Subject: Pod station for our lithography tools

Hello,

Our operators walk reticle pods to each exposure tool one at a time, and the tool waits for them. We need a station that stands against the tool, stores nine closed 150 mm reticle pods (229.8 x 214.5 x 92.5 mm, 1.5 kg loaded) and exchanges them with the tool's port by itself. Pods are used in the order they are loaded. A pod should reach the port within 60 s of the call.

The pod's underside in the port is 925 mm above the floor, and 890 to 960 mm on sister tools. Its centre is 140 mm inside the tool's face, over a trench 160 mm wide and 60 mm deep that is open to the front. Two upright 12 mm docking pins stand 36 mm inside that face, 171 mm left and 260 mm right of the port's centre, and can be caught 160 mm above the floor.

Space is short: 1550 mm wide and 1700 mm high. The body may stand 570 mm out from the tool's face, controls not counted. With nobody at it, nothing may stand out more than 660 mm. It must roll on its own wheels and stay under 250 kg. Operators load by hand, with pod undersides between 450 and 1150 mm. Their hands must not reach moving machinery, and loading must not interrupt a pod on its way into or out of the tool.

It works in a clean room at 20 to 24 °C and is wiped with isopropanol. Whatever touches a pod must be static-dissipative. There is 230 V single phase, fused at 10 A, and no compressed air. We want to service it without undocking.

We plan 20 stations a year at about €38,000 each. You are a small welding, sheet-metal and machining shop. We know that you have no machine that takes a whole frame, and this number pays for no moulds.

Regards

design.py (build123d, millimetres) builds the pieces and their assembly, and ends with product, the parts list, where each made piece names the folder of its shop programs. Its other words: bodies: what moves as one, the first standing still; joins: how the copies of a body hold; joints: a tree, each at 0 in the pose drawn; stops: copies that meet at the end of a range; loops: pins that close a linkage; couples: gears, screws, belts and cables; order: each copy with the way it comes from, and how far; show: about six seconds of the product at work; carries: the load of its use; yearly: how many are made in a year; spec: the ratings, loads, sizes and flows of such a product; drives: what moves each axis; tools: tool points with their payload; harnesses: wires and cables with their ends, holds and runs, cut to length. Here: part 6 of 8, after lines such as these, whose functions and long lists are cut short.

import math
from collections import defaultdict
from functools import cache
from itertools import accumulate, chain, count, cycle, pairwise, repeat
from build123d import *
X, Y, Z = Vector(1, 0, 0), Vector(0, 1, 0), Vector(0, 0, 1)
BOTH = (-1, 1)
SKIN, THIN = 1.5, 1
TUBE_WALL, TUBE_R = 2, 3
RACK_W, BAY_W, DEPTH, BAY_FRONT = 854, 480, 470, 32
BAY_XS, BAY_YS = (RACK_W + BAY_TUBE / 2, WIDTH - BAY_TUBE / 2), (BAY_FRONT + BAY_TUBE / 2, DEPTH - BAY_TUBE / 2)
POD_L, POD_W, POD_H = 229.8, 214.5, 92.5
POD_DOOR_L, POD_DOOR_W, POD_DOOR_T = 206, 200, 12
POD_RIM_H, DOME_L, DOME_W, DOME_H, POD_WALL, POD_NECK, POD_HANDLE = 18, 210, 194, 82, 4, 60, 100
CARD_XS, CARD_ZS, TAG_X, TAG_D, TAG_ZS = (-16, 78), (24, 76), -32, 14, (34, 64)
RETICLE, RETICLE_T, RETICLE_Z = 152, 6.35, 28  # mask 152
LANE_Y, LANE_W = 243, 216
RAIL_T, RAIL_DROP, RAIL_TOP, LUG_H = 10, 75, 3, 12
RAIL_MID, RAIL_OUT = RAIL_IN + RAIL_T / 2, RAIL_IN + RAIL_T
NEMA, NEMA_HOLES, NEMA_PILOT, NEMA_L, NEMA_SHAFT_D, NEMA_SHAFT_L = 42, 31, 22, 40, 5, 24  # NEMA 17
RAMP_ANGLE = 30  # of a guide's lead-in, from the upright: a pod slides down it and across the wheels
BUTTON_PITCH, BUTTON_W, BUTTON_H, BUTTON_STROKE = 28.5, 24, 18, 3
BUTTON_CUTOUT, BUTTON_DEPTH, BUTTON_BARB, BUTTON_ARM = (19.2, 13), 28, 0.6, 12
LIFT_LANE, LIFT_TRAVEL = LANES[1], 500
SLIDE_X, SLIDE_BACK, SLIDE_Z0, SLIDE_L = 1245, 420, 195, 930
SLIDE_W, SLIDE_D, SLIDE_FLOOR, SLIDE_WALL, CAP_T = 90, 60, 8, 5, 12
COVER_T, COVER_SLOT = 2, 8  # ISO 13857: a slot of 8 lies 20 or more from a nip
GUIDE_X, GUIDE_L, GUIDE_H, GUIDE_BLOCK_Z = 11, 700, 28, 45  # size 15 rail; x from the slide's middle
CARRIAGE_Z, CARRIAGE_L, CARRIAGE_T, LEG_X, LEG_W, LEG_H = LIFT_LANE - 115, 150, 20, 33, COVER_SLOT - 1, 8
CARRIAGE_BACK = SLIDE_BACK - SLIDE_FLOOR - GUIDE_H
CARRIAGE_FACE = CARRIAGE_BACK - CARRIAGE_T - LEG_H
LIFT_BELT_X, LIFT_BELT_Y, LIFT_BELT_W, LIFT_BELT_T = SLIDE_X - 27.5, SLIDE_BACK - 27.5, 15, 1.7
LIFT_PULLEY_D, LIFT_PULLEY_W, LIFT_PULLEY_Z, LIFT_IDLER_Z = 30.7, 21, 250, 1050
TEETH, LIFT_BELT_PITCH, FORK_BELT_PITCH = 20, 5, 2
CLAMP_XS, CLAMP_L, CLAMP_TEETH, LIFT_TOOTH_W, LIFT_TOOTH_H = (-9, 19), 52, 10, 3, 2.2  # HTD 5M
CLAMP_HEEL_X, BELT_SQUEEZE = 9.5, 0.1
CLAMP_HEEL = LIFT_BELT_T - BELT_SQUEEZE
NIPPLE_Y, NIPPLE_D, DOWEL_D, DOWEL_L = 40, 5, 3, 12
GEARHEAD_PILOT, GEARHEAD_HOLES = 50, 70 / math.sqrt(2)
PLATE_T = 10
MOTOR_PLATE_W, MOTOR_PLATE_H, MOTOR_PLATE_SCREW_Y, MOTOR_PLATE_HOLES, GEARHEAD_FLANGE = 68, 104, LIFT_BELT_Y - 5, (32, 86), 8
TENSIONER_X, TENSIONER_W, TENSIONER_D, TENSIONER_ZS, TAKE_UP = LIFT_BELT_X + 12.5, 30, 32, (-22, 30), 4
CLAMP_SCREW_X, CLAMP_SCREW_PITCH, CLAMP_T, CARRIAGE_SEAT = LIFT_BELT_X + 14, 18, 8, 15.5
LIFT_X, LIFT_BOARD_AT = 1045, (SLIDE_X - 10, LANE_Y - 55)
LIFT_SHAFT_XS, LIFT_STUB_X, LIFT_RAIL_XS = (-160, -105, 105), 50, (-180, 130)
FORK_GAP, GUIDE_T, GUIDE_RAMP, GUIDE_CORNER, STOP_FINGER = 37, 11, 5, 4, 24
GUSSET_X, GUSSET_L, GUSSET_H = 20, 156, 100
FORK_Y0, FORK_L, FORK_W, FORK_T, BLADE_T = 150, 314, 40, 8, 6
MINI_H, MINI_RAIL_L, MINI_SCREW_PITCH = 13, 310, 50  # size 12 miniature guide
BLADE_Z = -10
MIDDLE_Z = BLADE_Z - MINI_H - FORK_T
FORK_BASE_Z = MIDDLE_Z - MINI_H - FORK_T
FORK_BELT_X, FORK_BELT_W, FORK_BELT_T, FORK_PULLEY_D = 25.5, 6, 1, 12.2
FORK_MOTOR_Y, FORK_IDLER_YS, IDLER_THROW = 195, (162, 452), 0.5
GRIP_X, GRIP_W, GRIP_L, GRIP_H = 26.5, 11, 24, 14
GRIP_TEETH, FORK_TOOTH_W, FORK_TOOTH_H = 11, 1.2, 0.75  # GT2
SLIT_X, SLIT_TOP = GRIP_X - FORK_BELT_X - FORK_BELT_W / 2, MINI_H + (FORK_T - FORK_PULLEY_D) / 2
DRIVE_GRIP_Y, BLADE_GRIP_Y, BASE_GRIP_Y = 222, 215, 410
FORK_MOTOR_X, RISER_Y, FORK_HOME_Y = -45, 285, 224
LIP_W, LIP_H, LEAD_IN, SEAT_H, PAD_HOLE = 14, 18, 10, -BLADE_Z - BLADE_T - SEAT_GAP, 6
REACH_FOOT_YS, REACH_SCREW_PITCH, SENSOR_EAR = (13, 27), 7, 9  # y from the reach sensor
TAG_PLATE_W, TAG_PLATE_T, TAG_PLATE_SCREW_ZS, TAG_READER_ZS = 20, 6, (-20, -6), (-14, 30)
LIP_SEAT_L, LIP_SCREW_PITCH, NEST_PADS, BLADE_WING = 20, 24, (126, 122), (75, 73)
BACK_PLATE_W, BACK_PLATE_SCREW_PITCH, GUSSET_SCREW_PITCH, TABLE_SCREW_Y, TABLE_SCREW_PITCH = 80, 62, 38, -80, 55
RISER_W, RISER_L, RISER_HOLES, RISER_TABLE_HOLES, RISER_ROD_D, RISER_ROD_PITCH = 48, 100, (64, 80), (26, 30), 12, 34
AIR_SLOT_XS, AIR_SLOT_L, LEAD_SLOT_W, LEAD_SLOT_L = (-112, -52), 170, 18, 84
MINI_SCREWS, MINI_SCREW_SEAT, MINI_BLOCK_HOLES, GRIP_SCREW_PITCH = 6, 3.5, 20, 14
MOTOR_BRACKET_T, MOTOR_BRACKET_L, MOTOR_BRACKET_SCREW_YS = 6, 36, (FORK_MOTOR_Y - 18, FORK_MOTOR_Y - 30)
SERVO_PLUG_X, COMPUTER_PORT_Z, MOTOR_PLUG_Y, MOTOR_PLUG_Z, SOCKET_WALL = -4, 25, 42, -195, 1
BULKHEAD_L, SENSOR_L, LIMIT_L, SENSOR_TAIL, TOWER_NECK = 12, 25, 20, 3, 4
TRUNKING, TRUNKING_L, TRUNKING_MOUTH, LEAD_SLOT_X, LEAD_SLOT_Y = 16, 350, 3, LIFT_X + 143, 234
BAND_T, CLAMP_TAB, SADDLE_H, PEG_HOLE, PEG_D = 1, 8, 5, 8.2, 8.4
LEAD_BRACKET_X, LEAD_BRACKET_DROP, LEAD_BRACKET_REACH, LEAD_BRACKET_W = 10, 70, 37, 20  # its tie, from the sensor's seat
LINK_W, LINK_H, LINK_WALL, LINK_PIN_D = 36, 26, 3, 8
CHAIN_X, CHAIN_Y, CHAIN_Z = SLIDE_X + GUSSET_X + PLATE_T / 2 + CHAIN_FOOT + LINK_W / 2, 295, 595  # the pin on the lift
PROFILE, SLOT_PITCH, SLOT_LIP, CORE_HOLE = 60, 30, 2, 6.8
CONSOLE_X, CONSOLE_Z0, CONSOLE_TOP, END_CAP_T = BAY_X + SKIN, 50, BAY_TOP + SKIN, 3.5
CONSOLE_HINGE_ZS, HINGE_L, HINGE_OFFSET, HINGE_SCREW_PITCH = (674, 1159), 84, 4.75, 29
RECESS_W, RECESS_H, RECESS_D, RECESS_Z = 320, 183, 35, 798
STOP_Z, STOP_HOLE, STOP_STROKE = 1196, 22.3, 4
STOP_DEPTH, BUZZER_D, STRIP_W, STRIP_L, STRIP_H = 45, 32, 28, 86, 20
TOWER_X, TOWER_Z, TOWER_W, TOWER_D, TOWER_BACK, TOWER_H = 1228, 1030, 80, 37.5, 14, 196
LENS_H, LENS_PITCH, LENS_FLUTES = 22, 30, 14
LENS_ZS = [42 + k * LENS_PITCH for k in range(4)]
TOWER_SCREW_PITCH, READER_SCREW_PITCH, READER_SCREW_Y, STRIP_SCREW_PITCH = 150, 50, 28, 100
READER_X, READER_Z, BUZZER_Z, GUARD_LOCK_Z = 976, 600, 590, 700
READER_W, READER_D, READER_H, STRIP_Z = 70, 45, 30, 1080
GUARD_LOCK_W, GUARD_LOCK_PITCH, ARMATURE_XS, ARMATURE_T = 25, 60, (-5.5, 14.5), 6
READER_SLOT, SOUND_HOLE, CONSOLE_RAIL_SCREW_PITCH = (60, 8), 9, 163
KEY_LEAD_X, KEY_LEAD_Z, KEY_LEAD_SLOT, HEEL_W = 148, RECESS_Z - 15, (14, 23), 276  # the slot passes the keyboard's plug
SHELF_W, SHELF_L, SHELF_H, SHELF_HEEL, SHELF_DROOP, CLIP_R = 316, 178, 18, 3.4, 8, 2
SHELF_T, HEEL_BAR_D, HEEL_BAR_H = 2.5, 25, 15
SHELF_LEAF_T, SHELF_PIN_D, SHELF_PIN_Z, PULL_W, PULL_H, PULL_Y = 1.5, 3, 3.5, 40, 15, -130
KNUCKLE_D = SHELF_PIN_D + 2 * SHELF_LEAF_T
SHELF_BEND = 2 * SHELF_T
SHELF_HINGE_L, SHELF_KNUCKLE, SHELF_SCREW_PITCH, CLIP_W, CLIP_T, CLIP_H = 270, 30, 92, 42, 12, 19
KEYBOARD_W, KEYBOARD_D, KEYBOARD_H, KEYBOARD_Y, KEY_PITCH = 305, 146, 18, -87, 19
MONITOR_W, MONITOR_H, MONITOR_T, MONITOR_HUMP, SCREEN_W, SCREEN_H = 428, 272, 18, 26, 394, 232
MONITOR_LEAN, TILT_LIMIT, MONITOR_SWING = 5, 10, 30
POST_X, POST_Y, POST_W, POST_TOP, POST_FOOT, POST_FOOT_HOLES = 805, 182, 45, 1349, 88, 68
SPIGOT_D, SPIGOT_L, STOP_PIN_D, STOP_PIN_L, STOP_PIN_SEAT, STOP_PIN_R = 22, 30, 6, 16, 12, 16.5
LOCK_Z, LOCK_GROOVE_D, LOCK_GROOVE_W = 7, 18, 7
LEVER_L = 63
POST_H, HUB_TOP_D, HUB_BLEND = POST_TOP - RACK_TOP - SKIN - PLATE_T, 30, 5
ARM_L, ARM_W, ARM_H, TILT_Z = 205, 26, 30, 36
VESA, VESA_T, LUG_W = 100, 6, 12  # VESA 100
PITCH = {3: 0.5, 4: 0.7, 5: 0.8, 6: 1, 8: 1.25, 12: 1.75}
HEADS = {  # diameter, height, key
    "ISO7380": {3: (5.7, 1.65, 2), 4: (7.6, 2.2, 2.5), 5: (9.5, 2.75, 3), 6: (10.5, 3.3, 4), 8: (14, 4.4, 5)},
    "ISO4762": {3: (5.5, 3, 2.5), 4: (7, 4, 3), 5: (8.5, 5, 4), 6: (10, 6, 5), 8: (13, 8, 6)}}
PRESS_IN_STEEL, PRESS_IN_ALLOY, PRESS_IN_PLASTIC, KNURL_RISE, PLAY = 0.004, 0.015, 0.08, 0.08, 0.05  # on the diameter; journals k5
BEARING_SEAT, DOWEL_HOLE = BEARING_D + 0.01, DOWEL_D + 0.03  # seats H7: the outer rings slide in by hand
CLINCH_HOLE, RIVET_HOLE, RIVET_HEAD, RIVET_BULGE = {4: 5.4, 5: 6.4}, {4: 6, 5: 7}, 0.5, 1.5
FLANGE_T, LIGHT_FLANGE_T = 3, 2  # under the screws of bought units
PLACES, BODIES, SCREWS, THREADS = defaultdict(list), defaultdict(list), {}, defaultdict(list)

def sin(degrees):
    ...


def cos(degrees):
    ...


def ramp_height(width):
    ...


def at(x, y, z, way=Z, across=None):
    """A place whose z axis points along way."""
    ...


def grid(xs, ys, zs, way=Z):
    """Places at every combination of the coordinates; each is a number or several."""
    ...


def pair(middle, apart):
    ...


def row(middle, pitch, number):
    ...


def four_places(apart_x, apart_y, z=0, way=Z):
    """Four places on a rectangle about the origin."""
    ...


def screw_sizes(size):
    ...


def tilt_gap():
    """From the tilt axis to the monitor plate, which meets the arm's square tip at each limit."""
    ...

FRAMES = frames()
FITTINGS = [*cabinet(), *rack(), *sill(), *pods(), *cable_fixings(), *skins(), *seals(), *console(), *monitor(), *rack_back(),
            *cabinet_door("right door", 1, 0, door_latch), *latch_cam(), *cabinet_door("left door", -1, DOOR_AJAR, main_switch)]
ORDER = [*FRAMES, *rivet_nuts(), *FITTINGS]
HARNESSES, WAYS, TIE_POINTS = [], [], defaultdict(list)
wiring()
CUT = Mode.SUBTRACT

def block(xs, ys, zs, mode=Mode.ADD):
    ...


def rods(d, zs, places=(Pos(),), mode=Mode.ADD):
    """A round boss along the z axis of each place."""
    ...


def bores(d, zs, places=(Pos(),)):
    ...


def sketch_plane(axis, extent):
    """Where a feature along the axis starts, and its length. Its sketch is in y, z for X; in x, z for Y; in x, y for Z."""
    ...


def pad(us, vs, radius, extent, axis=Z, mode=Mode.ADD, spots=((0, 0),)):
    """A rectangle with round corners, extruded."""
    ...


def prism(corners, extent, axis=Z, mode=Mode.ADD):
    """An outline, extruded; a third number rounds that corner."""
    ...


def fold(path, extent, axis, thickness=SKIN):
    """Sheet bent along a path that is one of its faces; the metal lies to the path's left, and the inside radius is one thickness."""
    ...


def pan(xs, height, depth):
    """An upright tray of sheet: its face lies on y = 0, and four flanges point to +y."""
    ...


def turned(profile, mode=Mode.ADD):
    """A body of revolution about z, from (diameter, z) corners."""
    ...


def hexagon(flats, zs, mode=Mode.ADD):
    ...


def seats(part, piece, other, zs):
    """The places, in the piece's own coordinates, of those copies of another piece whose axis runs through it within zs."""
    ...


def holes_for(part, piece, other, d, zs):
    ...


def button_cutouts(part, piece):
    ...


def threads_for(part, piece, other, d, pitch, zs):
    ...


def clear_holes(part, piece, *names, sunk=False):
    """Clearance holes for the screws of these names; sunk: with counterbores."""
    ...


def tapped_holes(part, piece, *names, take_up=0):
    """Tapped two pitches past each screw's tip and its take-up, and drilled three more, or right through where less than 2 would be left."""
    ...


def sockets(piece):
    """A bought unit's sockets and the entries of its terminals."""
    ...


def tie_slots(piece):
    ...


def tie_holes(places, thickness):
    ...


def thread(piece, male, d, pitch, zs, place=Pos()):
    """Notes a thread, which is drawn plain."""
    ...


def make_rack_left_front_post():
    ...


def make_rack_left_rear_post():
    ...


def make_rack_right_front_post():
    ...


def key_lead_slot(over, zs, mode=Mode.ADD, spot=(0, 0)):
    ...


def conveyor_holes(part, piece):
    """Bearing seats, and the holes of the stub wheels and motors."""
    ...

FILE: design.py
def slide_cap(piece):
    with BuildPart() as part:
        block(SLIDE_W, (-SLIDE_D, 0), (0, CAP_T))
        clear_holes(part, piece, "Slide cap screw", "Tension screw")
        tapped_holes(part, piece, "Cover strip screw", "Stop rod")
    return part.part


def make_slide_top_cap():
    return slide_cap("Slide top cap")


def make_slide_bottom_cap():
    return slide_cap("Slide bottom cap")


def make_cover_strip():
    """It shuts the belt and both pulleys in; the carriage's legs run in its two slots."""
    with BuildPart() as part:
        pad(SLIDE_W - 1, SLIDE_L + 2 * CAP_T, 2, (0, COVER_T))
        pad(COVER_SLOT, LIFT_TRAVEL + CARRIAGE_L + 24, 2, (0, COVER_T), mode=CUT, spots=[(x, 0) for x in pair(0, 2 * LEG_X)])
        clear_holes(part, "Cover strip", "Cover strip screw")
        holes_for(part, "Cover strip", "Tensioner lock screw", 6, (0, SLIDE_D / 2))  # for the key: the belt is tensioned with the cover on
        nipples = pair(CARRIAGE_Z - SLIDE_Z0 - SLIDE_L / 2, 2 * (GUIDE_BLOCK_Z + NIPPLE_Y))
        bores(COVER_SLOT, (0, COVER_T), grid(GUIDE_X, nipples, 0))  # for the grease gun, with the lift at the middle tier
    return part.part


def rail_section(width, height, play=0.0):
    """A profile rail with a raceway in each flank."""
    side, top = width / 2 + play, height + play
    half = [(side, 0), (side, height - 4.5), (side - 1.5, height - 3), (side, height - 1.5), (side, top)]
    return half + [(-x, z) for x, z in reversed(half)]


def make_lift_guide_rail():
    with BuildPart() as part:
        prism(rail_section(15, 15), GUIDE_L, Y)
        clear_holes(part, "Lift guide rail", "Lift rail screw", sunk=True)
    return part.part


def make_lift_guide_block():
    with BuildPart() as part:
        block(34, 40, (4.3, GUIDE_H))
        block(33, 61, (4.3, GUIDE_H - 1))  # end caps with wipers
        block(NIPPLE_D + 1, (0, NIPPLE_Y + 3), (GUIDE_H - 9, GUIDE_H - 3))
        rods(NIPPLE_D, (GUIDE_H - 3, GUIDE_H + 6), [Pos(0, NIPPLE_Y)])  # angled grease nipple: it looks past the carriage's end at the cover
        prism(rail_section(15, 15, 0.04), 61, Y, CUT)
        tapped_holes(part, "Lift guide block", "Carriage screw")
    return part.part


def make_lift_carriage():
    belt_face = CARRIAGE_BACK - LIFT_BELT_Y + LIFT_PULLEY_D / 2 + LIFT_BELT_T
    with BuildPart() as part:
        block(2 * LEG_X + LEG_W, CARRIAGE_L, (0, CARRIAGE_T + LEG_H))
        block(2 * LEG_X - LEG_W, CARRIAGE_L, (CARRIAGE_T, CARRIAGE_T + LEG_H), CUT)  # for the cover strip
        block((-SLIDE_W / 2, -8), CARRIAGE_L, (0, belt_face), CUT)
        clear_holes(part, "Lift carriage", "Carriage screw", "Belt clamp screw", sunk=True)
        tapped_holes(part, "Lift carriage", "Back plate screw")
        holes_for(part, "Lift carriage", "Table dowel", DOWEL_D - PRESS_IN_ALLOY, (-CARRIAGE_T, DOWEL_L))
    return part.part


def make_belt_clamp():
    """Its grooves take the belt's teeth. The screws draw its heel hard on to the carriage, which holds the jaw parallel and just squeezes the belt's back."""
    root, ys = LIFT_TOOTH_H - LIFT_TOOTH_W / 2, row(0, LIFT_BELT_PITCH, CLAMP_TEETH)
    with BuildPart() as groove:
        pad((CLAMP_XS[0] - LIFT_TOOTH_W, LIFT_BELT_W / 2), LIFT_TOOTH_W, 0, (0, root))
        rods(LIFT_TOOTH_W, (CLAMP_XS[0] - LIFT_TOOTH_W, LIFT_BELT_W / 2), [at(0, 0, root, X)])
        rods(LIFT_TOOTH_W, (0, root), [Pos(LIFT_BELT_W / 2, 0)])
        with Locations((LIFT_BELT_W / 2, 0, root)):
            Sphere(LIFT_TOOTH_W / 2)
    with BuildPart() as part:
        block(CLAMP_XS, CLAMP_L, (0, CLAMP_T))
        with Locations(grid(0, ys, 0)):
            add(groove.part, mode=CUT)
        block((CLAMP_HEEL_X, CLAMP_XS[1]), CLAMP_L, (-CLAMP_HEEL, 0))
        tapped_holes(part, "Belt clamp", "Belt clamp screw")
    return part.part


def make_lift_motor_plate():
    with BuildPart() as part:
        pad(MOTOR_PLATE_W, MOTOR_PLATE_H, 4, (0, PLATE_T))
        bores(GEARHEAD_PILOT + PLAY, (0, PLATE_T))
        clear_holes(part, "Lift motor plate", "Motor plate screw")
        tapped_holes(part, "Lift motor plate", "Gearhead screw")
    return part.part


def make_lift_motor_case():
    with BuildPart() as part:
        rods(GEARHEAD_PILOT, (0, 5))
        pad(62, 62, 4, (-GEARHEAD_FLANGE, 0))
        rods(58, (-66, -GEARHEAD_FLANGE))
        pad(60, 60, 7, (-196, -66))
        block(44, (30, MOTOR_PLUG_Y + 11), (MOTOR_PLUG_Z + 9, -150))  # terminal box
        turned([(0, -30.05), (24.1, -30.05), (24.1, -9.95), (14.1, -9.95), (14.1, 5), (0, 5)], CUT)
        clear_holes(part, "Lift motor case", "Gearhead screw")
        sockets("Lift motor case")
    return part.part


def make_lift_motor_shaft():
    with BuildPart() as part:
        turned([(0, -30), (24, -30), (24, -10), (14, -10), (14, 38), (13, 39), (0, 39)])
        block((-9, 0), 5, (18, 37))  # key
    return part.part


def toothed_rim(d, width, belt_w, flange_d, groove_d):
    """A flanged pulley's rim."""
    with BuildSketch(Plane.XY.offset(-belt_w / 2 - 0.5)) as teeth:
        Circle(d / 2)
        with PolarLocations(d / 2 - groove_d / 8, TEETH, 180 / TEETH):
            Circle(groove_d / 2, mode=CUT)
    extrude(teeth.sketch, belt_w + 1)
    for side in BOTH:
        rods(flange_d, (side * (belt_w / 2 + 0.5), side * width / 2))


def make_lift_pulley():
    with BuildPart() as part:
        toothed_rim(LIFT_PULLEY_D, LIFT_PULLEY_W, LIFT_BELT_W, 36, 3.2)
        bores(14, LIFT_PULLEY_W)
        block((-9.3, 0), 5, LIFT_PULLEY_W, CUT)
        bores(4, (0, 16), [at(0, 0, 0, -X)])
    thread("Lift pulley", False, 4, PITCH[4], (9.3, 15), at(0, 0, 0, -X))
    return part.part


def make_lift_idler_ring():
    with BuildPart() as part:
        toothed_rim(LIFT_PULLEY_D, LIFT_PULLEY_W, LIFT_BELT_W, 36, 3.2)
        bores(16.1, LIFT_PULLEY_W)
    return part.part


def make_lift_idler_hub():
    face = LIFT_PULLEY_W / 2 + 0.05
    with BuildPart() as part:
        turned([(6.2, -2.5), (10.6, -2.5), (10.6, -12), (18, -12), (18, -face), (16, -face), (16, face), (18, face), (18, 12.5), (6.2, 12.5)])
    return part.part


def make_tensioner():
    back = SLIDE_BACK - SLIDE_FLOOR - LIFT_BELT_Y
    with BuildPart() as part:
        block((0, TENSIONER_W), (back - TENSIONER_D, back), TENSIONER_ZS)
        slots = [(seat.position.X, seat.position.Z) for seat in seats(part, "Tensioner", "Tensioner lock screw", (-TENSIONER_D, 0))]
        with BuildSketch(Plane.XZ.offset(-back)):
            with Locations(slots):
                SlotCenterToCenter(2 * TAKE_UP, 6, rotation=90)
        extrude(amount=TENSIONER_D, mode=CUT)
        tapped_holes(part, "Tensioner", "Lift idler screw")
        tapped_holes(part, "Tensioner", "Tension screw", take_up=TAKE_UP)
    return part.part


def make_toothed_belt(reach, pulley_d, width, thickness):
    """A loop round a pulley at the origin and one at reach; it is drawn as its back, without the teeth"""
    with BuildPart() as part:
        with BuildSketch():
            SlotCenterPoint(Vector(*reach) / 2, reach, pulley_d + 2 * thickness)
            SlotCenterPoint(Vector(*reach) / 2, reach, pulley_d, mode=CUT)
        extrude(amount=width / 2, both=True)
    return part.part


# ---------------------------------------------------------------- Lift table and fork

def make_lift_back_plate():
    with BuildPart() as part:
        block(BACK_PLATE_W, CARRIAGE_L, (0, PLATE_T))
        clear_holes(part, "Lift back plate", "Back plate screw")
        holes_for(part, "Lift back plate", "Table dowel", DOWEL_HOLE, (0, DOWEL_L + PLATE_T))
        clear_holes(part, "Lift back plate", "Gusset screw", sunk=True)
    return part.part


def make_lift_gusset():
    with BuildPart() as part:
        prism([(0, 0), (-GUSSET_L, 0), (-GUSSET_L, -20), (-22, -GUSSET_H), (0, -GUSSET_H)], PLATE_T, X)
        tapped_holes(part, "Lift gusset", "Gusset screw", "Table screw", "Chain end screw")
    return part.part


def make_lift_table():
    left, step, right, notch = LIFT_RAIL_XS[0], LIFT_RAIL_XS[1], CHAIN_X - LINK_W / 2 - 5 - LIFT_X, CARRIAGE_FACE - PLATE_T - LANE_Y
    with BuildPart() as part:
        prism([(left, -RAIL_OUT), (right, -RAIL_OUT, 10), (right, notch), (step, notch, 8), (step, RAIL_OUT), (left, RAIL_OUT)], (0, PLATE_T))
        pad(RISER_W + 2, RISER_L + 2, 6, (0, PLATE_T), mode=CUT, spots=[(0, RISER_Y - LANE_Y)])
        pad(AIR_SLOT_XS, AIR_SLOT_L, 10, (0, PLATE_T), mode=CUT)  # lets air and the fork motor's lead through
        pad(LEAD_SLOT_W, LEAD_SLOT_L, 6, (0, PLATE_T), mode=CUT, spots=[(LEAD_SLOT_X - LIFT_X, LIFT_BOARD_AT[1] + 10 - LANE_Y)])  # for the board's leads
        holes_for(part, "Lift table", "Pod sensor", 13, (-PLATE_T, 0))
        clear_holes(part, "Lift table", "Table screw", "Lift rail foot screw")
        tapped_holes(part, "Lift table", "Riser screw", "Board standoff", "Cable post", "Table earth screw")
        tie_holes(TIE_POINTS["Lift table"], PLATE_T)
    return part.part


def lift_rail(piece, gap, floor):
    with BuildPart() as part:
        block(LIFT_RAIL_XS, RAIL_T, (-RAIL_DROP, RAIL_TOP))
        pad(gap, (floor, RAIL_DROP), 6, RAIL_T, Y, CUT)  # the fork's way
        conveyor_holes(part, piece)
        tapped_holes(part, piece, "Lift rail foot screw", "Guide screw", "Tag plate screw")
        holes_for(part, piece, "Tie mount", PEG_HOLE, (-RAIL_T, 0))
    return part.part


def make_lift_front_rail():
    return lift_rail("Lift front rail", FORK_W + 6, BLADE_Z - 4)


def make_lift_rear_rail():
    return lift_rail("Lift rear rail", 2 * FORK_GAP, FORK_BASE_Z - 10)


def lift_guide(piece, outline, front):
    """A guide on the lift's rear rail, or its mirror image on the front one. Its lead-in centres a pod that the fork lowers."""
    rise = ramp_height(GUIDE_RAMP)
    with BuildPart() as part:
        prism(outline, (0, GUIDE_T))
        with BuildSketch(Plane.XY.offset(GUIDE_T - rise)):
            with Locations((POD_L / 2, 0)):
                RectangleRounded(2 * POD_L, LANE_W, GUIDE_CORNER, align=Align.MAX)
        extrude(amount=rise, taper=-RAMP_ANGLE, mode=CUT)
        if front:
            mirror(about=Plane.XZ, mode=Mode.REPLACE)
        clear_holes(part, piece, "Guide screw")
    return part.part


def entry_outline():
    start, end, width = LIFT_RAIL_XS[0], -FORK_GAP, RAIL_OUT - LANE_W / 2
    return [(start, 6), (start + 20, 0), (end - 6, 0), (end, 2), (end, width), (start, width)]


def stop_outline():
    start, end, width = FORK_GAP, LIFT_RAIL_XS[1], RAIL_OUT - LANE_W / 2
    return [(start, 2), (start + 6, 0), (POD_L / 2, 0, GUIDE_CORNER), (POD_L / 2, -STOP_FINGER, 2), (end, -STOP_FINGER, 2), (end, width), (start, width)]


def make_entry_guide():
    return lift_guide("Entry guide", entry_outline(), front=True)


def make_rear_entry_guide():
    return lift_guide("Rear entry guide", entry_outline(), front=False)


def make_stop_guide():
    return lift_guide("Stop guide", stop_outline(), front=True)


def make_rear_stop_guide():
    return lift_guide("Rear stop guide", stop_outline(), front=False)


def make_tag_reader_plate():
    with BuildPart() as part:
        pad(TAG_PLATE_W, (TAG_PLATE_SCREW_ZS[0] - 6, (sum(TAG_ZS) + TAG_PLATE_W) / 2), 3, (0, TAG_PLATE_T))
        threads_for(part, "Tag reader plate", "Tag reader", 12, 1, (-TAG_PLATE_T, 0))
        clear_holes(part, "Tag reader plate", "Tag plate screw")
    return part.part


def make_riser_case():
    with BuildPart() as part:
        pad(RISER_W, RISER_L, 6, (-90, 6))
        pad(RISER_HOLES[0] + 12, RISER_L, 4, (0, FLANGE_T))
        bores(RISER_ROD_D + 2 * PLAY, (-70, 6), grid(0, row(0, RISER_ROD_PITCH, 3), 0))
        clear_holes(part, "Riser case", "Riser screw")
        sockets("Riser case")
    return part.part


def make_riser_table():
    top = RAIL_DROP + FORK_BASE_Z
    with BuildPart() as part:
        pad(FORK_W, 90, 3, (top - 10, top))
        rods(RISER_ROD_D, (-70, top - 10), grid(0, row(0, RISER_ROD_PITCH, 3), 0))
        tapped_holes(part, "Riser table", "Fork base screw")
    return part.part


def fork_plate(side, grip_y):
    """A stage's plate, with an ear for its belt grip."""
    edge, ear, (near, far) = side * FORK_W / 2, side * (GRIP_X + GRIP_W / 2), pair(grip_y - FORK_Y0, GRIP_L + 4)
    prism([(-edge, 0), (edge, 0), (edge, near, 6), (ear, near, 2), (ear, far, 2), (edge, far, 6), (edge, FORK_L), (-edge, FORK_L)], (0, FORK_T))


def make_fork_base():
    with BuildPart() as part:
        fork_plate(1, BASE_GRIP_Y)
        clear_holes(part, "Fork base", "Fork base screw", sunk=True)
        clear_holes(part, "Fork base", "Grip screw")
        tapped_holes(part, "Fork base", "Fork rail screw", "Fork idler screw", "Fork bracket screw", "Reach holder screw")
    return part.part


def make_fork_middle_plate():
    with BuildPart() as part:
        fork_plate(-1, DRIVE_GRIP_Y)
        clear_holes(part, "Fork middle plate", "Middle plate screw", sunk=True)
        clear_holes(part, "Fork middle plate", "Grip screw")
        tapped_holes(part, "Fork middle plate", "Fork rail screw", "Fork idler screw", "Home flag screw")
    return part.part


def make_fork_blade():
    side = [(FORK_W / 2, -LANE_W / 2 - LIP_W), (FORK_W / 2, -BLADE_WING[1], 6), (BLADE_WING[0], -BLADE_WING[1], 10)]
    side += [(x, -y, *r) for x, y, *r in reversed(side)]
    with BuildPart() as part:
        prism(side + [(-x, -y, *r) for x, y, *r in side], (0, BLADE_T))
        holes_for(part, "Fork blade", "Nest pad", PAD_HOLE, (-BLADE_T, 0))
        clear_holes(part, "Fork blade", "Blade screw", sunk=True)
        clear_holes(part, "Fork blade", "Grip screw", "Nest lip screw")
    return part.part


def make_nest_lip():
    with BuildPart() as part:
        prism([(-LIP_SEAT_L, 0), (LIP_W, 0), (LIP_W, LIP_H), (LEAD_IN, LIP_H), (0, LIP_H - LEAD_IN), (0, SEAT_H), (-LIP_SEAT_L, SEAT_H)], FORK_W, X)
        tapped_holes(part, "Nest lip", "Nest lip screw")
    return part.part


def make_nest_pad():
    peg = PAD_HOLE + PRESS_IN_PLASTIC
    with BuildPart() as part:
        turned([(0, -5), (peg - 0.6, -5), (peg, -4), (peg, 0), (12, 0), (12, SEAT_H - 1), (9, SEAT_H), (0, SEAT_H)])
    return part.part


def make_fork_guide_rail():
    with BuildPart() as part:
        prism(rail_section(12, 8), MINI_RAIL_L, Y)
        rods(3, (0, MINI_H - 1), grid(0, pair(0, MINI_SCREWS * MINI_SCREW_PITCH), 0))  # end stops
        holes = grid(0, row(0, MINI_SCREW_PITCH / 2, 2 * MINI_SCREWS - 1), MINI_SCREW_SEAT)  # every second one takes a screw
        bores(3.5, (-MINI_SCREW_SEAT, 0), holes)
        bores(6, (0, MINI_H), holes)
    return part.part


def make_fork_guide_block():
    with BuildPart() as part:
        block(27, 32, (3, MINI_H))
        block(26, 45, (3, MINI_H - 0.5))  # end caps with wipers
        prism(rail_section(12, 8, 0.04), 45, Y, CUT)
        tapped_holes(part, "Fork guide block", "Blade screw")
    return part.part

def make_belt_grip():
    """The belt is pushed into the slit from the side, its teeth into the grooves."""
    with BuildPart() as part:
        block(GRIP_W, GRIP_L, (0, GRIP_H))
        block((SLIT_X, GRIP_W), GRIP_L, (SLIT_TOP - FORK_BELT_T, SLIT_TOP), CUT)
        bores(FORK_TOOTH_W, (0, GRIP_W), grid(SLIT_X, row(0, FORK_BELT_PITCH, GRIP_TEETH), SLIT_TOP + FORK_TOOTH_H - FORK_TOOTH_W / 2, X))
        tapped_holes(part, "Belt grip", "Grip screw")
    return part.part


def make_fork_motor_bracket():
    """Its ear carries the fork's home sensor."""
    edge, ear, heel = NEMA / 2, FORK_HOME_Y - FORK_MOTOR_Y, -MOTOR_BRACKET_L
    with BuildPart() as part:
        prism([(heel, -edge, 3), (ear + 9, -edge, 3), (ear + 9, edge + 9, 6), (ear - 9, edge + 9, 2), (ear - 9, edge, 6), (heel, edge, 3)], (0, MOTOR_BRACKET_T))
        block((heel, -12), 16, (0, -FORK_MOTOR_X - FORK_W / 2))
        bores(NEMA_PILOT + 0.1, (0, MOTOR_BRACKET_T))  # NEMA 17
        threads_for(part, "Fork motor bracket", "Home sensor", 8, 1, (-2, 4))
        clear_holes(part, "Fork motor bracket", "Fork motor screw")
        clear_holes(part, "Fork motor bracket", "Fork bracket screw", sunk=True)
    return part.part


def make_reach_sensor_holder():
    """Its foot passes between the strands of the drive belt."""
    with BuildPart() as part:
        block((-SENSOR_EAR, REACH_FOOT_YS[1]), (-FORK_T / 2, MIDDLE_Z - FORK_BASE_Z + SENSOR_EAR), (0, MOTOR_BRACKET_T))
        block(REACH_FOOT_YS, FORK_T, (0, -FORK_MOTOR_X - FORK_W / 2))
        threads_for(part, "Reach sensor holder", "Reach sensor", 8, 1, (-2, 4))
        clear_holes(part, "Reach sensor holder", "Reach holder screw")
    return part.part


def make_fork_lead_bracket():
    """Its leg hangs beside a sensor's lead, and takes the flexing off the sensor and the motor's plug."""
    back, (near, far) = LEAD_BRACKET_X + SKIN, pair(LEAD_BRACKET_REACH, LEAD_BRACKET_W)
    with BuildPart() as part:
        fold([(-7.5, 0), (back, 0), (back, far)], 16, Y)
        pad((-8, LEAD_BRACKET_DROP + 8), (near, far), 3, (LEAD_BRACKET_X, back), X)
        bores(8.5, (0, SKIN))
        tie_slots("Fork lead bracket")
    return part.part


def make_fork_pulley():
    with BuildPart() as part:
        toothed_rim(FORK_PULLEY_D, 9, FORK_BELT_W, 16, 1.2)
        rods(16, (-11.5, -4.5))
        bores(5, (-11.5, 4.5))
        bores(3, (0, 8), [at(0, 0, -8, X)])
    thread("Fork pulley", False, 3, PITCH[3], (2.5, 8), at(0, 0, -8, X))
    return part.part


def make_fork_idler_ring():
    with BuildPart() as part:
        toothed_rim(FORK_PULLEY_D, 9, FORK_BELT_W, 16, 1.2)
        bores(9.1, 9)
    return part.part


def make_fork_idler_hub():
    with BuildPart() as part:
        turned([(0, -5.5), (11, -5.5), (11, -4.6), (9, -4.6), (9, 4.6), (0, 4.6)])
        hexagon(10, (4.6, 6.5))
        bores(4.1, (-5.5, 6.5), [Pos(0, IDLER_THROW)])
    return part.part


# ---------------------------------------------------------------- Pod

def make_pod_door():
    with BuildPart() as part:
        pad(POD_DOOR_L, POD_DOOR_W, 12, (0, POD_DOOR_T))
        rods(18, (POD_DOOR_T, RETICLE_Z + RETICLE_T), four_places(RETICLE - 4, RETICLE - 4))
        block(RETICLE + 0.5, RETICLE + 0.5, (RETICLE_Z, POD_H), CUT)  # mask nest
    return part.part


def make_reticle():
    with BuildPart() as part:
        block(RETICLE, RETICLE, (0, RETICLE_T))
    return part.part


def make_pod_shell():
    front, ceiling, handle = -DOME_W / 2, DOME_H - POD_WALL, POD_H - POD_WALL
    with BuildPart() as part:
        pad(POD_L, POD_W, 14, (0, POD_RIM_H))
        pad(DOME_L, DOME_W, 18, (POD_RIM_H, DOME_H))
        fillet(part.edges().group_by(Axis.Z)[-1], 5)
        pad(POD_NECK, POD_NECK, 8, (DOME_H, handle))
        pad(POD_HANDLE, POD_HANDLE, 8, (handle, POD_H))
        pad(CARD_XS, CARD_ZS, 2, (front - POD_WALL, front), Y)  # card holder
        rods(TAG_D, TAG_ZS, [Pos(TAG_X, front)])  # tag holder
        pad(POD_DOOR_L, POD_DOOR_W, 12, (0, POD_DOOR_T), mode=CUT)
        pad(DOME_L - 2 * POD_WALL, DOME_W - 2 * POD_WALL, 14, (0, ceiling), mode=CUT)
        rods(6, (RETICLE_Z + RETICLE_T, ceiling), four_places(RETICLE - 8, RETICLE - 8))  # they hold the reticle down
    return part.part


# ---------------------------------------------------------------- Console

def slotted_profile(height, length, sides):
    """A profile of the 30 series with 8 mm slots, 60 wide; sides: the directions, in degrees, of the faces that have slots."""
    slot = [(1, 4.1), (-SLOT_LIP, 4.1), (-SLOT_LIP, 8.25), (-5, 8.25), (-9, 4.25)]
    cells = [(x, y) for x in pair(0, SLOT_PITCH) for y in row(0, SLOT_PITCH, height // SLOT_PITCH)]
    mouths = [Pos(x, y) * Rot(0, 0, side) * Pos(SLOT_PITCH / 2, 0) for x, y in cells for side in sides if x * cos(side) + y * sin(side) > -1]
    with BuildSketch() as section:
        RectangleRounded(PROFILE, height, 2)
        with Locations(mouths):
            Polygon(*slot, *((x, -y) for x, y in reversed(slot)), align=None, mode=CUT)
        with Locations(cells):
            Circle(CORE_HOLE / 2, mode=CUT)
        RectangleRounded(9, height - 5, 1, mode=CUT)
        RectangleRounded(17, height - 19, 1, mode=CUT)
        if height == PROFILE:
            RectangleRounded(PROFILE - 5, 9, 1, mode=CUT)
            RectangleRounded(PROFILE - 19, 17, 1, mode=CUT)
    extrude(section.sketch, length)


def make_console_post():
    with BuildPart() as part:
        slotted_profile(PROFILE, CONSOLE_TOP - END_CAP_T - CONSOLE_Z0, (0, 90, 180, 270))
    return part.part


def make_console_rail():
    with BuildPart() as part:
        slotted_profile(SLOT_PITCH, BAY_W - 2 * PROFILE, (0, 180, 270))
    return part.part


def make_post_cap():
    with BuildPart() as part:
        pad(PROFILE, PROFILE, 2, (0, END_CAP_T))
        rods(CORE_HOLE + KNURL_RISE, (-8, 0), grid(pair(0, SLOT_PITCH), pair(0, SLOT_PITCH), 0))
    return part.part


def make_slot_nut():
    with BuildPart() as part:
        block(16, 13.5, (-6, -SLOT_LIP))
        block(16, 7.9, (-SLOT_LIP, -0.5))
        bores(5, (-6, 0))
    thread("Slot nut", False, 5, PITCH[5], (-0.5, -6))
    return part.part


def make_console_panel():
    with BuildPart() as part:
        pad(BAY_W, (0, CONSOLE_TOP - CONSOLE_Z0), 1, (0, SKIN))
        pad(RECESS_W, RECESS_H, 1, (0, SKIN), mode=CUT, spots=[(0, RECESS_Z + RECESS_H / 2 - CONSOLE_Z0)])
        with BuildSketch():
            with Locations((READER_X - CONSOLE_X, READER_Z - CONSOLE_Z0)):
                SlotOverall(*READER_SLOT)
            with Locations((0, BUZZER_Z - CONSOLE_Z0), (TOWER_X - CONSOLE_X, TOWER_Z + TOWER_H / 2 - CONSOLE_Z0)):
                Circle(SOUND_HOLE / 2)
        extrude(amount=SKIN, mode=CUT)
        button_cutouts(part, "Console panel")
        holes_for(part, "Console panel", "Stop guard", STOP_HOLE, (-SKIN, 0))
        key_lead_slot(0, (0, SKIN), CUT, (KEY_LEAD_X, KEY_LEAD_Z - CONSOLE_Z0))
        clear_holes(part, "Console panel", "Console screw", "Signal light screw")
    return part.part


def make_keyboard_recess():
    with BuildPart() as part:
        pan(RECESS_W + 2 * SKIN, RECESS_H + 2 * SKIN, RECESS_D + SKIN)
        clear_holes(part, "Keyboard recess", "Shelf hinge screw", "Magnet screw")
    return part.part


def make_heel_bar():
    """It takes the hinge's screws, and backs the panel where the shelf's heel bears."""
    with BuildPart() as part:
        block(SHELF_HINGE_L, (0, HEEL_BAR_D), (-HEEL_BAR_H, 0))
        tapped_holes(part, "Heel bar", "Shelf hinge screw")
    return part.part


def make_keyboard_shelf():
    relief = SHELF_BEND + 0.5
    front, lip = KEYBOARD_Y - KEYBOARD_D / 2 - relief, -1 - SHELF_T
    with BuildPart() as part:
        fold([(-SHELF_L, lip), (front, lip), (front, -SHELF_H), (KEYBOARD_Y, -SHELF_H)], SHELF_W - 2 * relief, X, SHELF_T)
        fold([(KEYBOARD_Y, -SHELF_H), (-SHELF_HEEL, -SHELF_H), (-SHELF_HEEL, -1)], HEEL_W, X, SHELF_T)  # the lead passes its end
        fold([(-SHELF_W / 2, -1), (-SHELF_W / 2, -SHELF_H), (SHELF_W / 2, -SHELF_H), (SHELF_W / 2, -1)], (front + relief, -SHELF_HEEL - relief), Y, SHELF_T)
    return part.part


def make_shelf_clip():
    with BuildPart() as part:
        prism([(0, 0), (CLIP_T, 0), (CLIP_T, CLIP_H, CLIP_R), (0, CLIP_H, CLIP_R)], CLIP_W, X)
    return part.part


def make_shelf_pull():
    """A finger tab that stands out from the folded shelf."""
    with BuildPart() as part:
        fold([(PULL_H, 0), (0, 0), (0, -PULL_H)], PULL_W, X)
    return part.part


def make_shelf_hinge_foot():
    knuckles, edge = row(0, 2 * SHELF_KNUCKLE, 5), KNUCKLE_D / 2 + 0.2
    with BuildPart() as part:
        block(SHELF_HINGE_L, (edge, 20), (-SHELF_PIN_Z, SHELF_LEAF_T - SHELF_PIN_Z))
        rods(SHELF_PIN_D, SHELF_HINGE_L, [at(0, 0, 0, X)])
        rods(KNUCKLE_D, SHELF_KNUCKLE, grid(knuckles, 0, 0, X))
        pad(SHELF_KNUCKLE, (0, edge), 0, (-SHELF_PIN_Z, SHELF_LEAF_T - SHELF_PIN_Z), spots=[(x, 0) for x in knuckles])
        clear_holes(part, "Shelf hinge foot", "Shelf hinge screw")
    return part.part


def make_shelf_hinge_leaf():
    knuckles, edge, wall, top = row(0, 2 * SHELF_KNUCKLE, 4), -KNUCKLE_D / 2 - 0.2, -SHELF_HEEL - SHELF_T, SHELF_LEAF_T - 1
    with BuildPart() as part:
        prism([(edge, top), (wall - SHELF_LEAF_T, top), (wall - SHELF_LEAF_T, -13), (wall, -13), (wall, -1), (edge, -1)], SHELF_HINGE_L, X)
        rods(KNUCKLE_D, SHELF_KNUCKLE - 2 * PLAY, grid(knuckles, 0, 0, X))
        pad(SHELF_KNUCKLE - 2 * PLAY, (edge, 0), 0, (-1, top), spots=[(x, 0) for x in knuckles])
        bores(SHELF_PIN_D + 2 * PLAY, SHELF_HINGE_L, [at(0, 0, 0, X)])
    return part.part


def make_keyboard():
    key_rows = ([1, 1, 1, 1, 4.5, 1, 1, 1, 1, 1, 1, 1], [2, *10 * [1], 1.5, 1, 1], [1.5, *11 * [1], 2, 1],
                [1.25, *12 * [1], 1.25, 1], [*13 * [1], 1.5, 1], 16 * [15.5 / 16])  # key widths, from the front row
    with BuildPart() as part:
        pad(KEYBOARD_W, KEYBOARD_D, 4, (0, KEYBOARD_H))
        fillet(part.edges().group_by(Axis.Z)[-1], 1.5)
        with BuildSketch(Plane.XY.offset(KEYBOARD_H)):
            for y, keys in zip(row(-16, KEY_PITCH, len(key_rows)), key_rows):
                for width in set(keys):
                    with Locations([((sum(keys[:k]) + (key - sum(keys)) / 2) * KEY_PITCH, y) for k, key in enumerate(keys) if key == width]):
                        Rectangle(width * KEY_PITCH - 2, 12 if keys is key_rows[-1] else KEY_PITCH - 2, align=(Align.CENTER, Align.MIN))
        extrude(amount=4, taper=20)
        bores(3, (-1, 0), grid((-130, -98, 100, 112), KEYBOARD_D / 2 - 9, KEYBOARD_H))  # lamps
    return part.part


def make_shelf_magnet():
    with BuildPart() as part:
        turned([(0, 0), (22, 0), (22, 16), (20, 17), (0, 17)])
        tapped_holes(part, "Shelf magnet", "Magnet screw")
    return part.part


def plunger(d, top, stroke, mode=Mode.ADD):
    """A button's stem with the collar at its foot; as a cut, the room that it moves in."""
    play, low = (0.1, -10 - stroke) if mode == CUT else (0, -10)
    turned([(0, low), (d + 3 + play, low), (d + 3 + play, -8), (d + play, -8), (d + play, top), (0, top)], mode)


def make_button_body(piece):
    width, height = (size - 0.2 for size in BUTTON_CUTOUT)
    with BuildPart() as part:
        pad(BUTTON_W, BUTTON_H, 1, (0, 7))
        block(width, height, (-BUTTON_DEPTH, 0))
        for side in BOTH:  # spring arms
            edge = side * width / 2
            block((edge - side * 2, edge - side), height, (-BUTTON_ARM, 0), CUT)
            block((edge - side, edge), height, (-0.5, 0), CUT)
            prism([(edge, -SKIN), (edge + side * BUTTON_BARB, -SKIN), (edge, -BUTTON_ARM / 2)], height, Y)
        pad(BUTTON_W - 3.8, BUTTON_H - 3.8, 1, (4 - BUTTON_STROKE, 7), mode=CUT)
        plunger(6, 4, BUTTON_STROKE, CUT)
        sockets(piece)
    return part.part


@cache
def make_button_cap():
    with BuildPart() as part:
        pad(BUTTON_W - 4, BUTTON_H - 4, 1, (4, 10))
        plunger(6, 4, BUTTON_STROKE)
    return part.part


def make_stop_button_nut():
    with BuildPart() as part:
        rods(27, (0, 5))
        bores(22, (0, 5))
    thread("Stop button nut", False, 22, 1, (0, 5))
    return part.part


def make_stop_guard():
    with BuildPart() as part:
        turned([(STOP_HOLE, 0), (72, 0), (77, 6), (77, 42), (63, 42), (58, 2), (STOP_HOLE, 2)])
        fillet(part.edges().group_by(Axis.Z)[-1], 2.5)
        block(69, 80, (0, 42), Mode.INTERSECT)
        prism([(-19, 43), (-13, 24, 3), (13, 24, 3), (19, 43)], 80, X, CUT)
    return part.part


def make_stop_button_body():
    with BuildPart() as part:
        turned([(0, -STOP_DEPTH), (22, -STOP_DEPTH), (22, 2), (30, 2), (30, 18), (0, 18)])
        plunger(12, 18, STOP_STROKE, CUT)
        sockets("Stop button body")
    thread("Stop button body", True, 22, 1, (2, -14))
    return part.part


def make_stop_button_head():
    with BuildPart() as part:
        rods(40, (18 + STOP_STROKE, 38))
        fillet(part.edges().group_by(Axis.Z)[-1], 5)
        plunger(12, 24, STOP_STROKE)
    return part.part


def signal_section(zs):
    plane, height = sketch_plane(Z, zs)
    with BuildSketch(plane) as section:
        with BuildLine():
            Polyline((-TOWER_W / 2, -TOWER_BACK), (-TOWER_W / 2, 0), (TOWER_W / 2, 0), (TOWER_W / 2, -TOWER_BACK))
            ThreePointArc((TOWER_W / 2, -TOWER_BACK), (0, -TOWER_D), (-TOWER_W / 2, -TOWER_BACK))
        make_face()
    extrude(section.sketch, height, Z)


def make_signal_light():
    with BuildPart() as part:
        signal_section((0, TOWER_H))
        fillet(part.edges().filter_by(GeomType.CIRCLE), 2)
        pad((-TOWER_D, -TOWER_BACK), (0, LENS_H), 0, TOWER_W, X, CUT, [(0, z) for z in LENS_ZS])
        tapped_holes(part, "Signal light", "Signal light screw")
        rods(SOUND_HOLE - 0.4, (0, TOWER_NECK), [at(0, 0, TOWER_H / 2, Y)])  # takes the leads through the panel
    return part.part


def make_signal_lens():
    with BuildPart() as part:
        signal_section((0, LENS_H))
        block(TOWER_W, (-TOWER_BACK, 0), (0, LENS_H), CUT)
        rim = part.edges().filter_by(GeomType.CIRCLE).sort_by(Axis.Z)[0]
        bores(2, (0, LENS_H), [Pos(rim @ ((k + 1) / (LENS_FLUTES + 1))) for k in range(LENS_FLUTES)])
    return part.part


def make_console_terminals():
    with BuildPart() as part:
        pad(24, STRIP_SCREW_PITCH + 16, 2, (0, FLANGE_T))
        block(STRIP_W, STRIP_L, (0, STRIP_H))
        clear_holes(part, "Console terminals", "Terminal strip screw")
        sockets("Console terminals")
    return part.part


def make_reader_bracket():
    with BuildPart() as part:
        fold([(READER_D, 0), (0, 0), (0, -25)], READER_W, X)
        clear_holes(part, "Reader bracket", "Reader screw")
    return part.part


def make_barcode_reader():
    with BuildPart() as part:
        pad(READER_W, (0, READER_H), 3, (0, READER_D), Y)
        tapped_holes(part, "Barcode reader", "Reader screw")
        sockets("Barcode reader")
    return part.part


def make_buzzer():
    with BuildPart() as part:
        rods(BUZZER_D, (0, 15))
        bores(4, (0, 2))
    return part.part


def butt_leaf(side, knuckles):
    face = (-HINGE_OFFSET, LIGHT_FLANGE_T - HINGE_OFFSET)
    pad((side * 4.2, side * 25), HINGE_L, 2, face, X)
    for zs in knuckles:
        rods(8, zs)
        block(face, (0, side * 7), zs)


def make_console_hinge_foot():
    with BuildPart() as part:
        butt_leaf(1, [(side * HINGE_L / 6, side * HINGE_L / 2) for side in BOTH])
        rods(4, HINGE_L)
        clear_holes(part, "Console hinge foot", "Hinge post screw")
    return part.part


def make_console_hinge_leaf():
    with BuildPart() as part:
        butt_leaf(-1, [HINGE_L / 3 - 0.1])
        bores(4.1, HINGE_L)
        clear_holes(part, "Console hinge leaf", "Console hinge screw")
    return part.part


def make_guard_lock():
    with BuildPart() as part:
        block((0, GUARD_LOCK_W), (PROFILE / 2 + ARMATURE_T - BAY_YS[0], 18), GUARD_LOCK_PITCH + 20)
        clear_holes(part, "Guard lock", "Guard lock screw")
        sockets("Guard lock")
    return part.part


def make_lock_armature():
    with BuildPart() as part:
        pad(ARMATURE_XS, STRIP_SCREW_PITCH + 16, 2, (0, FLANGE_T))
        block(ARMATURE_XS, 70, (0, ARMATURE_T))
        clear_holes(part, "Lock armature", "Armature screw")
    return part.part


# ---------------------------------------------------------------- Monitor

def make_monitor_foot():
    with BuildPart() as part:
        pad(POST_FOOT, POST_FOOT, 8, (0, PLATE_T))
        clear_holes(part, "Monitor foot", "Monitor foot screw")
        clear_holes(part, "Monitor foot", "Post screw", sunk=True)
    return part.part


def make_monitor_post():
    spigot, top, (low, high) = SPIGOT_D - PLAY, POST_H + SPIGOT_L, pair(POST_H + LOCK_Z, LOCK_GROOVE_W)
    with BuildPart() as part:
        block(POST_W, POST_W, (0, POST_H))
        turned([(0, POST_H), (spigot, POST_H), (spigot, low), (LOCK_GROOVE_D, low), (LOCK_GROOVE_D, high), (spigot, high),
                (spigot, top - 1), (spigot - 2, top), (0, top)])
        holes_for(part, "Monitor post", "Swing pin", STOP_PIN_D - PRESS_IN_ALLOY, (0, STOP_PIN_SEAT))
        holes_for(part, "Monitor post", "Swing pin", STOP_PIN_D - 0.2, (-2, STOP_PIN_SEAT))
        tapped_holes(part, "Monitor post", "Post screw")
    return part.part


def make_monitor_arm():
    (low, high), lever = pair(TILT_Z, ARM_H), at(0, 0, LOCK_Z, Y)
    with BuildPart() as part:
        turned([(0, 0), (POST_W + (POST_W - HUB_TOP_D) * low / ARM_H, 0), (HUB_TOP_D, high), (0, high)])
        block(ARM_W, (-ARM_L - ARM_H / 2, 0), (0, high))
        fillet(part.edges().filter_by(GeomType.HYPERBOLA), HUB_BLEND)
        with BuildSketch():
            Circle(2 * ARM_L)
            Circle(POST_W / 2, mode=CUT)
        extrude(amount=low, mode=CUT)
        bores(SPIGOT_D, (0, SPIGOT_L + 1))
        with BuildSketch():
            SlotArc(Edge.make_circle(STOP_PIN_R, start_angle=180, end_angle=180 + MONITOR_SWING), STOP_PIN_D + 0.1)
        extrude(amount=5, mode=CUT)
        bores(6, (0, POST_W), [lever])
        bores(8.5, ARM_W, [at(0, -ARM_L, TILT_Z, X)])
        tapped_holes(part, "Monitor arm", "Cable clamp screw")
    thread("Monitor arm", False, 6, PITCH[6], (POST_W / 2, SPIGOT_D / 2), lever)
    return part.part


def make_swing_lever():
    with BuildPart() as part:
        turned([(0, 0), (5, 0), (6, 0.5), (6, 16), (14, 16), (13, 32), (0, 32)])
        prism([(0, -6), (LEVER_L, -2.5, 1), (LEVER_L, 2.5, 1), (0, 6)], (23, 31))
    thread("Swing lever", True, 6, PITCH[6], (0, 16))
    return part.part


def make_monitor_plate():  # VESA 100
    with BuildPart() as part:
        pad(VESA + 16, VESA + 16, 8, (0, VESA_T), Y)
        clear_holes(part, "Monitor plate", "Monitor screw")
        clear_holes(part, "Monitor plate", "Lug screw", sunk=True)
    return part.part


def make_monitor_lug():
    end = tilt_gap() + ARM_H / 2
    with BuildPart() as part:
        prism([(0, -ARM_H / 2), (end, -ARM_H / 2, 8), (end, ARM_H / 2, 8), (0, ARM_H / 2)], LUG_W, X)
        tapped_holes(part, "Monitor lug", "Tilt screw", "Lug screw")
    return part.part


def make_monitor_case():
    face = -MONITOR_HUMP - MONITOR_T
    with BuildPart() as part:
        pad(MONITOR_W, MONITOR_H, 6, (face, -MONITOR_HUMP), Y)
        fillet(part.edges().group_by(Axis.Y)[0], 2.5)
        pad(300, 170, 20, (-MONITOR_HUMP, 0), Y)
        chamfer(part.edges().group_by(Axis.Y)[-1], 12)
        pad(SCREEN_W, SCREEN_H, 0, (face, face + 3), Y, CUT, [(0, 2)])
        pad(44, 30, 8, (face + 8, -MONITOR_HUMP), Y, spots=[(-14, -MONITOR_H / 2)])  # stub of the stand
        tapped_holes(part, "Monitor case", "Monitor screw")
        sockets("Monitor case")
    return part.part


def make_monitor_screen():
    face = -MONITOR_HUMP - MONITOR_T
    with BuildPart() as part:
        pad(SCREEN_W, SCREEN_H, 0, (face + 2, face + 3), Y, spots=[(0, 2)])
    return part.part


# ---------------------------------------------------------------- Standard parts

@cache
def make_screw(size):
    standard, d, length = screw_sizes(size)
    with BuildPart() as part:
        turned([(0, -length), (0.77 * d, -length), (d, 0.12 * d - length), (d, 0), (0, 0)])
        head, height, key = HEADS[standard][d] if standard in HEADS else (d, 0, d / 2)
        if standard == "ISO4762":
            turned([(0, 0), (head, 0), (head, 0.9 * height), (0.9 * head, height), (0, height)])
        if standard == "ISO7380":
            turned([(0, 0), (head, 0), (head, 0.15 * height), (0.8 * head, 0.65 * height), (0.48 * head, height), (0, height)])
        hexagon(key, (height - 0.4 * d, height), CUT)
    return part.part


def make_flanged_screw(piece):
    """ISO 7380-2, M6."""
    _, d, length = screw_sizes(SCREWS[piece])
    with BuildPart() as part:
        add(make_screw(f"ISO7380 M{d}x{length}"))
        turned([(d, 0), (13.6, 0), (13.6, 1.2), (d, 1.2)])
    thread(piece, True, d, PITCH[d], (0, -length))
    return part.part


def make_nut(d, flats, height):
    with BuildPart() as part:
        hexagon(flats, (0, height))
        bores(d, (0, height))
    return part.part


def make_lock_nut():
    with BuildPart() as part:
        add(make_nut(8, 13, 6.8))
        turned([(8, 6.8), (12.2, 6.8), (10.4, 9.2), (8, 9.2)])
    return part.part


def make_clinch_nut(d, body_d):
    with BuildPart() as part:
        turned([(d, -0.9), (CLINCH_HOLE[d], -0.9), (CLINCH_HOLE[d], 0), (body_d, 0), (body_d, 2), (d, 2)])
    return part.part


def make_rivet_nut(piece, d):
    """As set: its countersunk head lies flush, and its shank bulges behind the tube's wall."""
    hole, bulge = RIVET_HOLE[d], -TUBE_WALL - RIVET_BULGE
    end = bulge - d - 1
    with BuildPart() as part:
        turned([(d + 0.2, 0), (hole + 2 * RIVET_HEAD, 0), (hole, -RIVET_HEAD), (hole, end), (d, end), (d, bulge), (d + 0.2, bulge)])
        turned([(hole, -TUBE_WALL), (hole + 2.4, -TUBE_WALL), (hole + 2.4, bulge + 0.5), (hole, bulge)])
    thread(piece, False, d, PITCH[d], (bulge, end))
    return part.part


def make_pin(d, length):
    with BuildPart() as part:
        rods(d, (0, length))
        chamfer(part.edges().group_by(Axis.Z)[-1], d / 10)
    return part.part


def make_ring(bore, d, width):
    """A washer, or a ring of a ball bearing."""
    with BuildPart() as part:
        rods(d, (0, width))
        bores(bore, (0, width))
    return part.part


def make_standoff(piece, flats, height):
    _, d, length = screw_sizes(SCREWS[piece])
    depth = min(height - 2, 10)
    with BuildPart() as part:
        hexagon(flats, (0, height))
        rods(d, (-length, 0))
        bores(d, (height - depth, height))
    thread(piece, True, d, PITCH[d], (0, -length))
    thread(piece, False, d, PITCH[d], (height, height - depth))
    return part.part


def make_buffer(piece, body_d, height):
    _, d, length = screw_sizes(SCREWS[piece])
    with BuildPart() as part:
        turned([(0, -length), (d, -length), (d, 0), (body_d, 0), (body_d, height - 1), (body_d - 2, height), (0, height)])
    thread(piece, True, d, PITCH[d], (0, -length))
    return part.part


def copies(piece, shape):
    return [place * shape for place in PLACES[piece]]


def screw_copies(piece):
    return copies(piece, make_screw(SCREWS[piece]))


if __name__ == "__main__":
    assembly = Compound(children=[
        *copies("Rack left front post", make_rack_left_front_post()),  # Rack left front post
        *copies("Rack left rear post", make_rack_left_rear_post()),  # Rack left rear post
        *copies("Rack right front post", make_rack_right_front_post()),  # Rack right front post
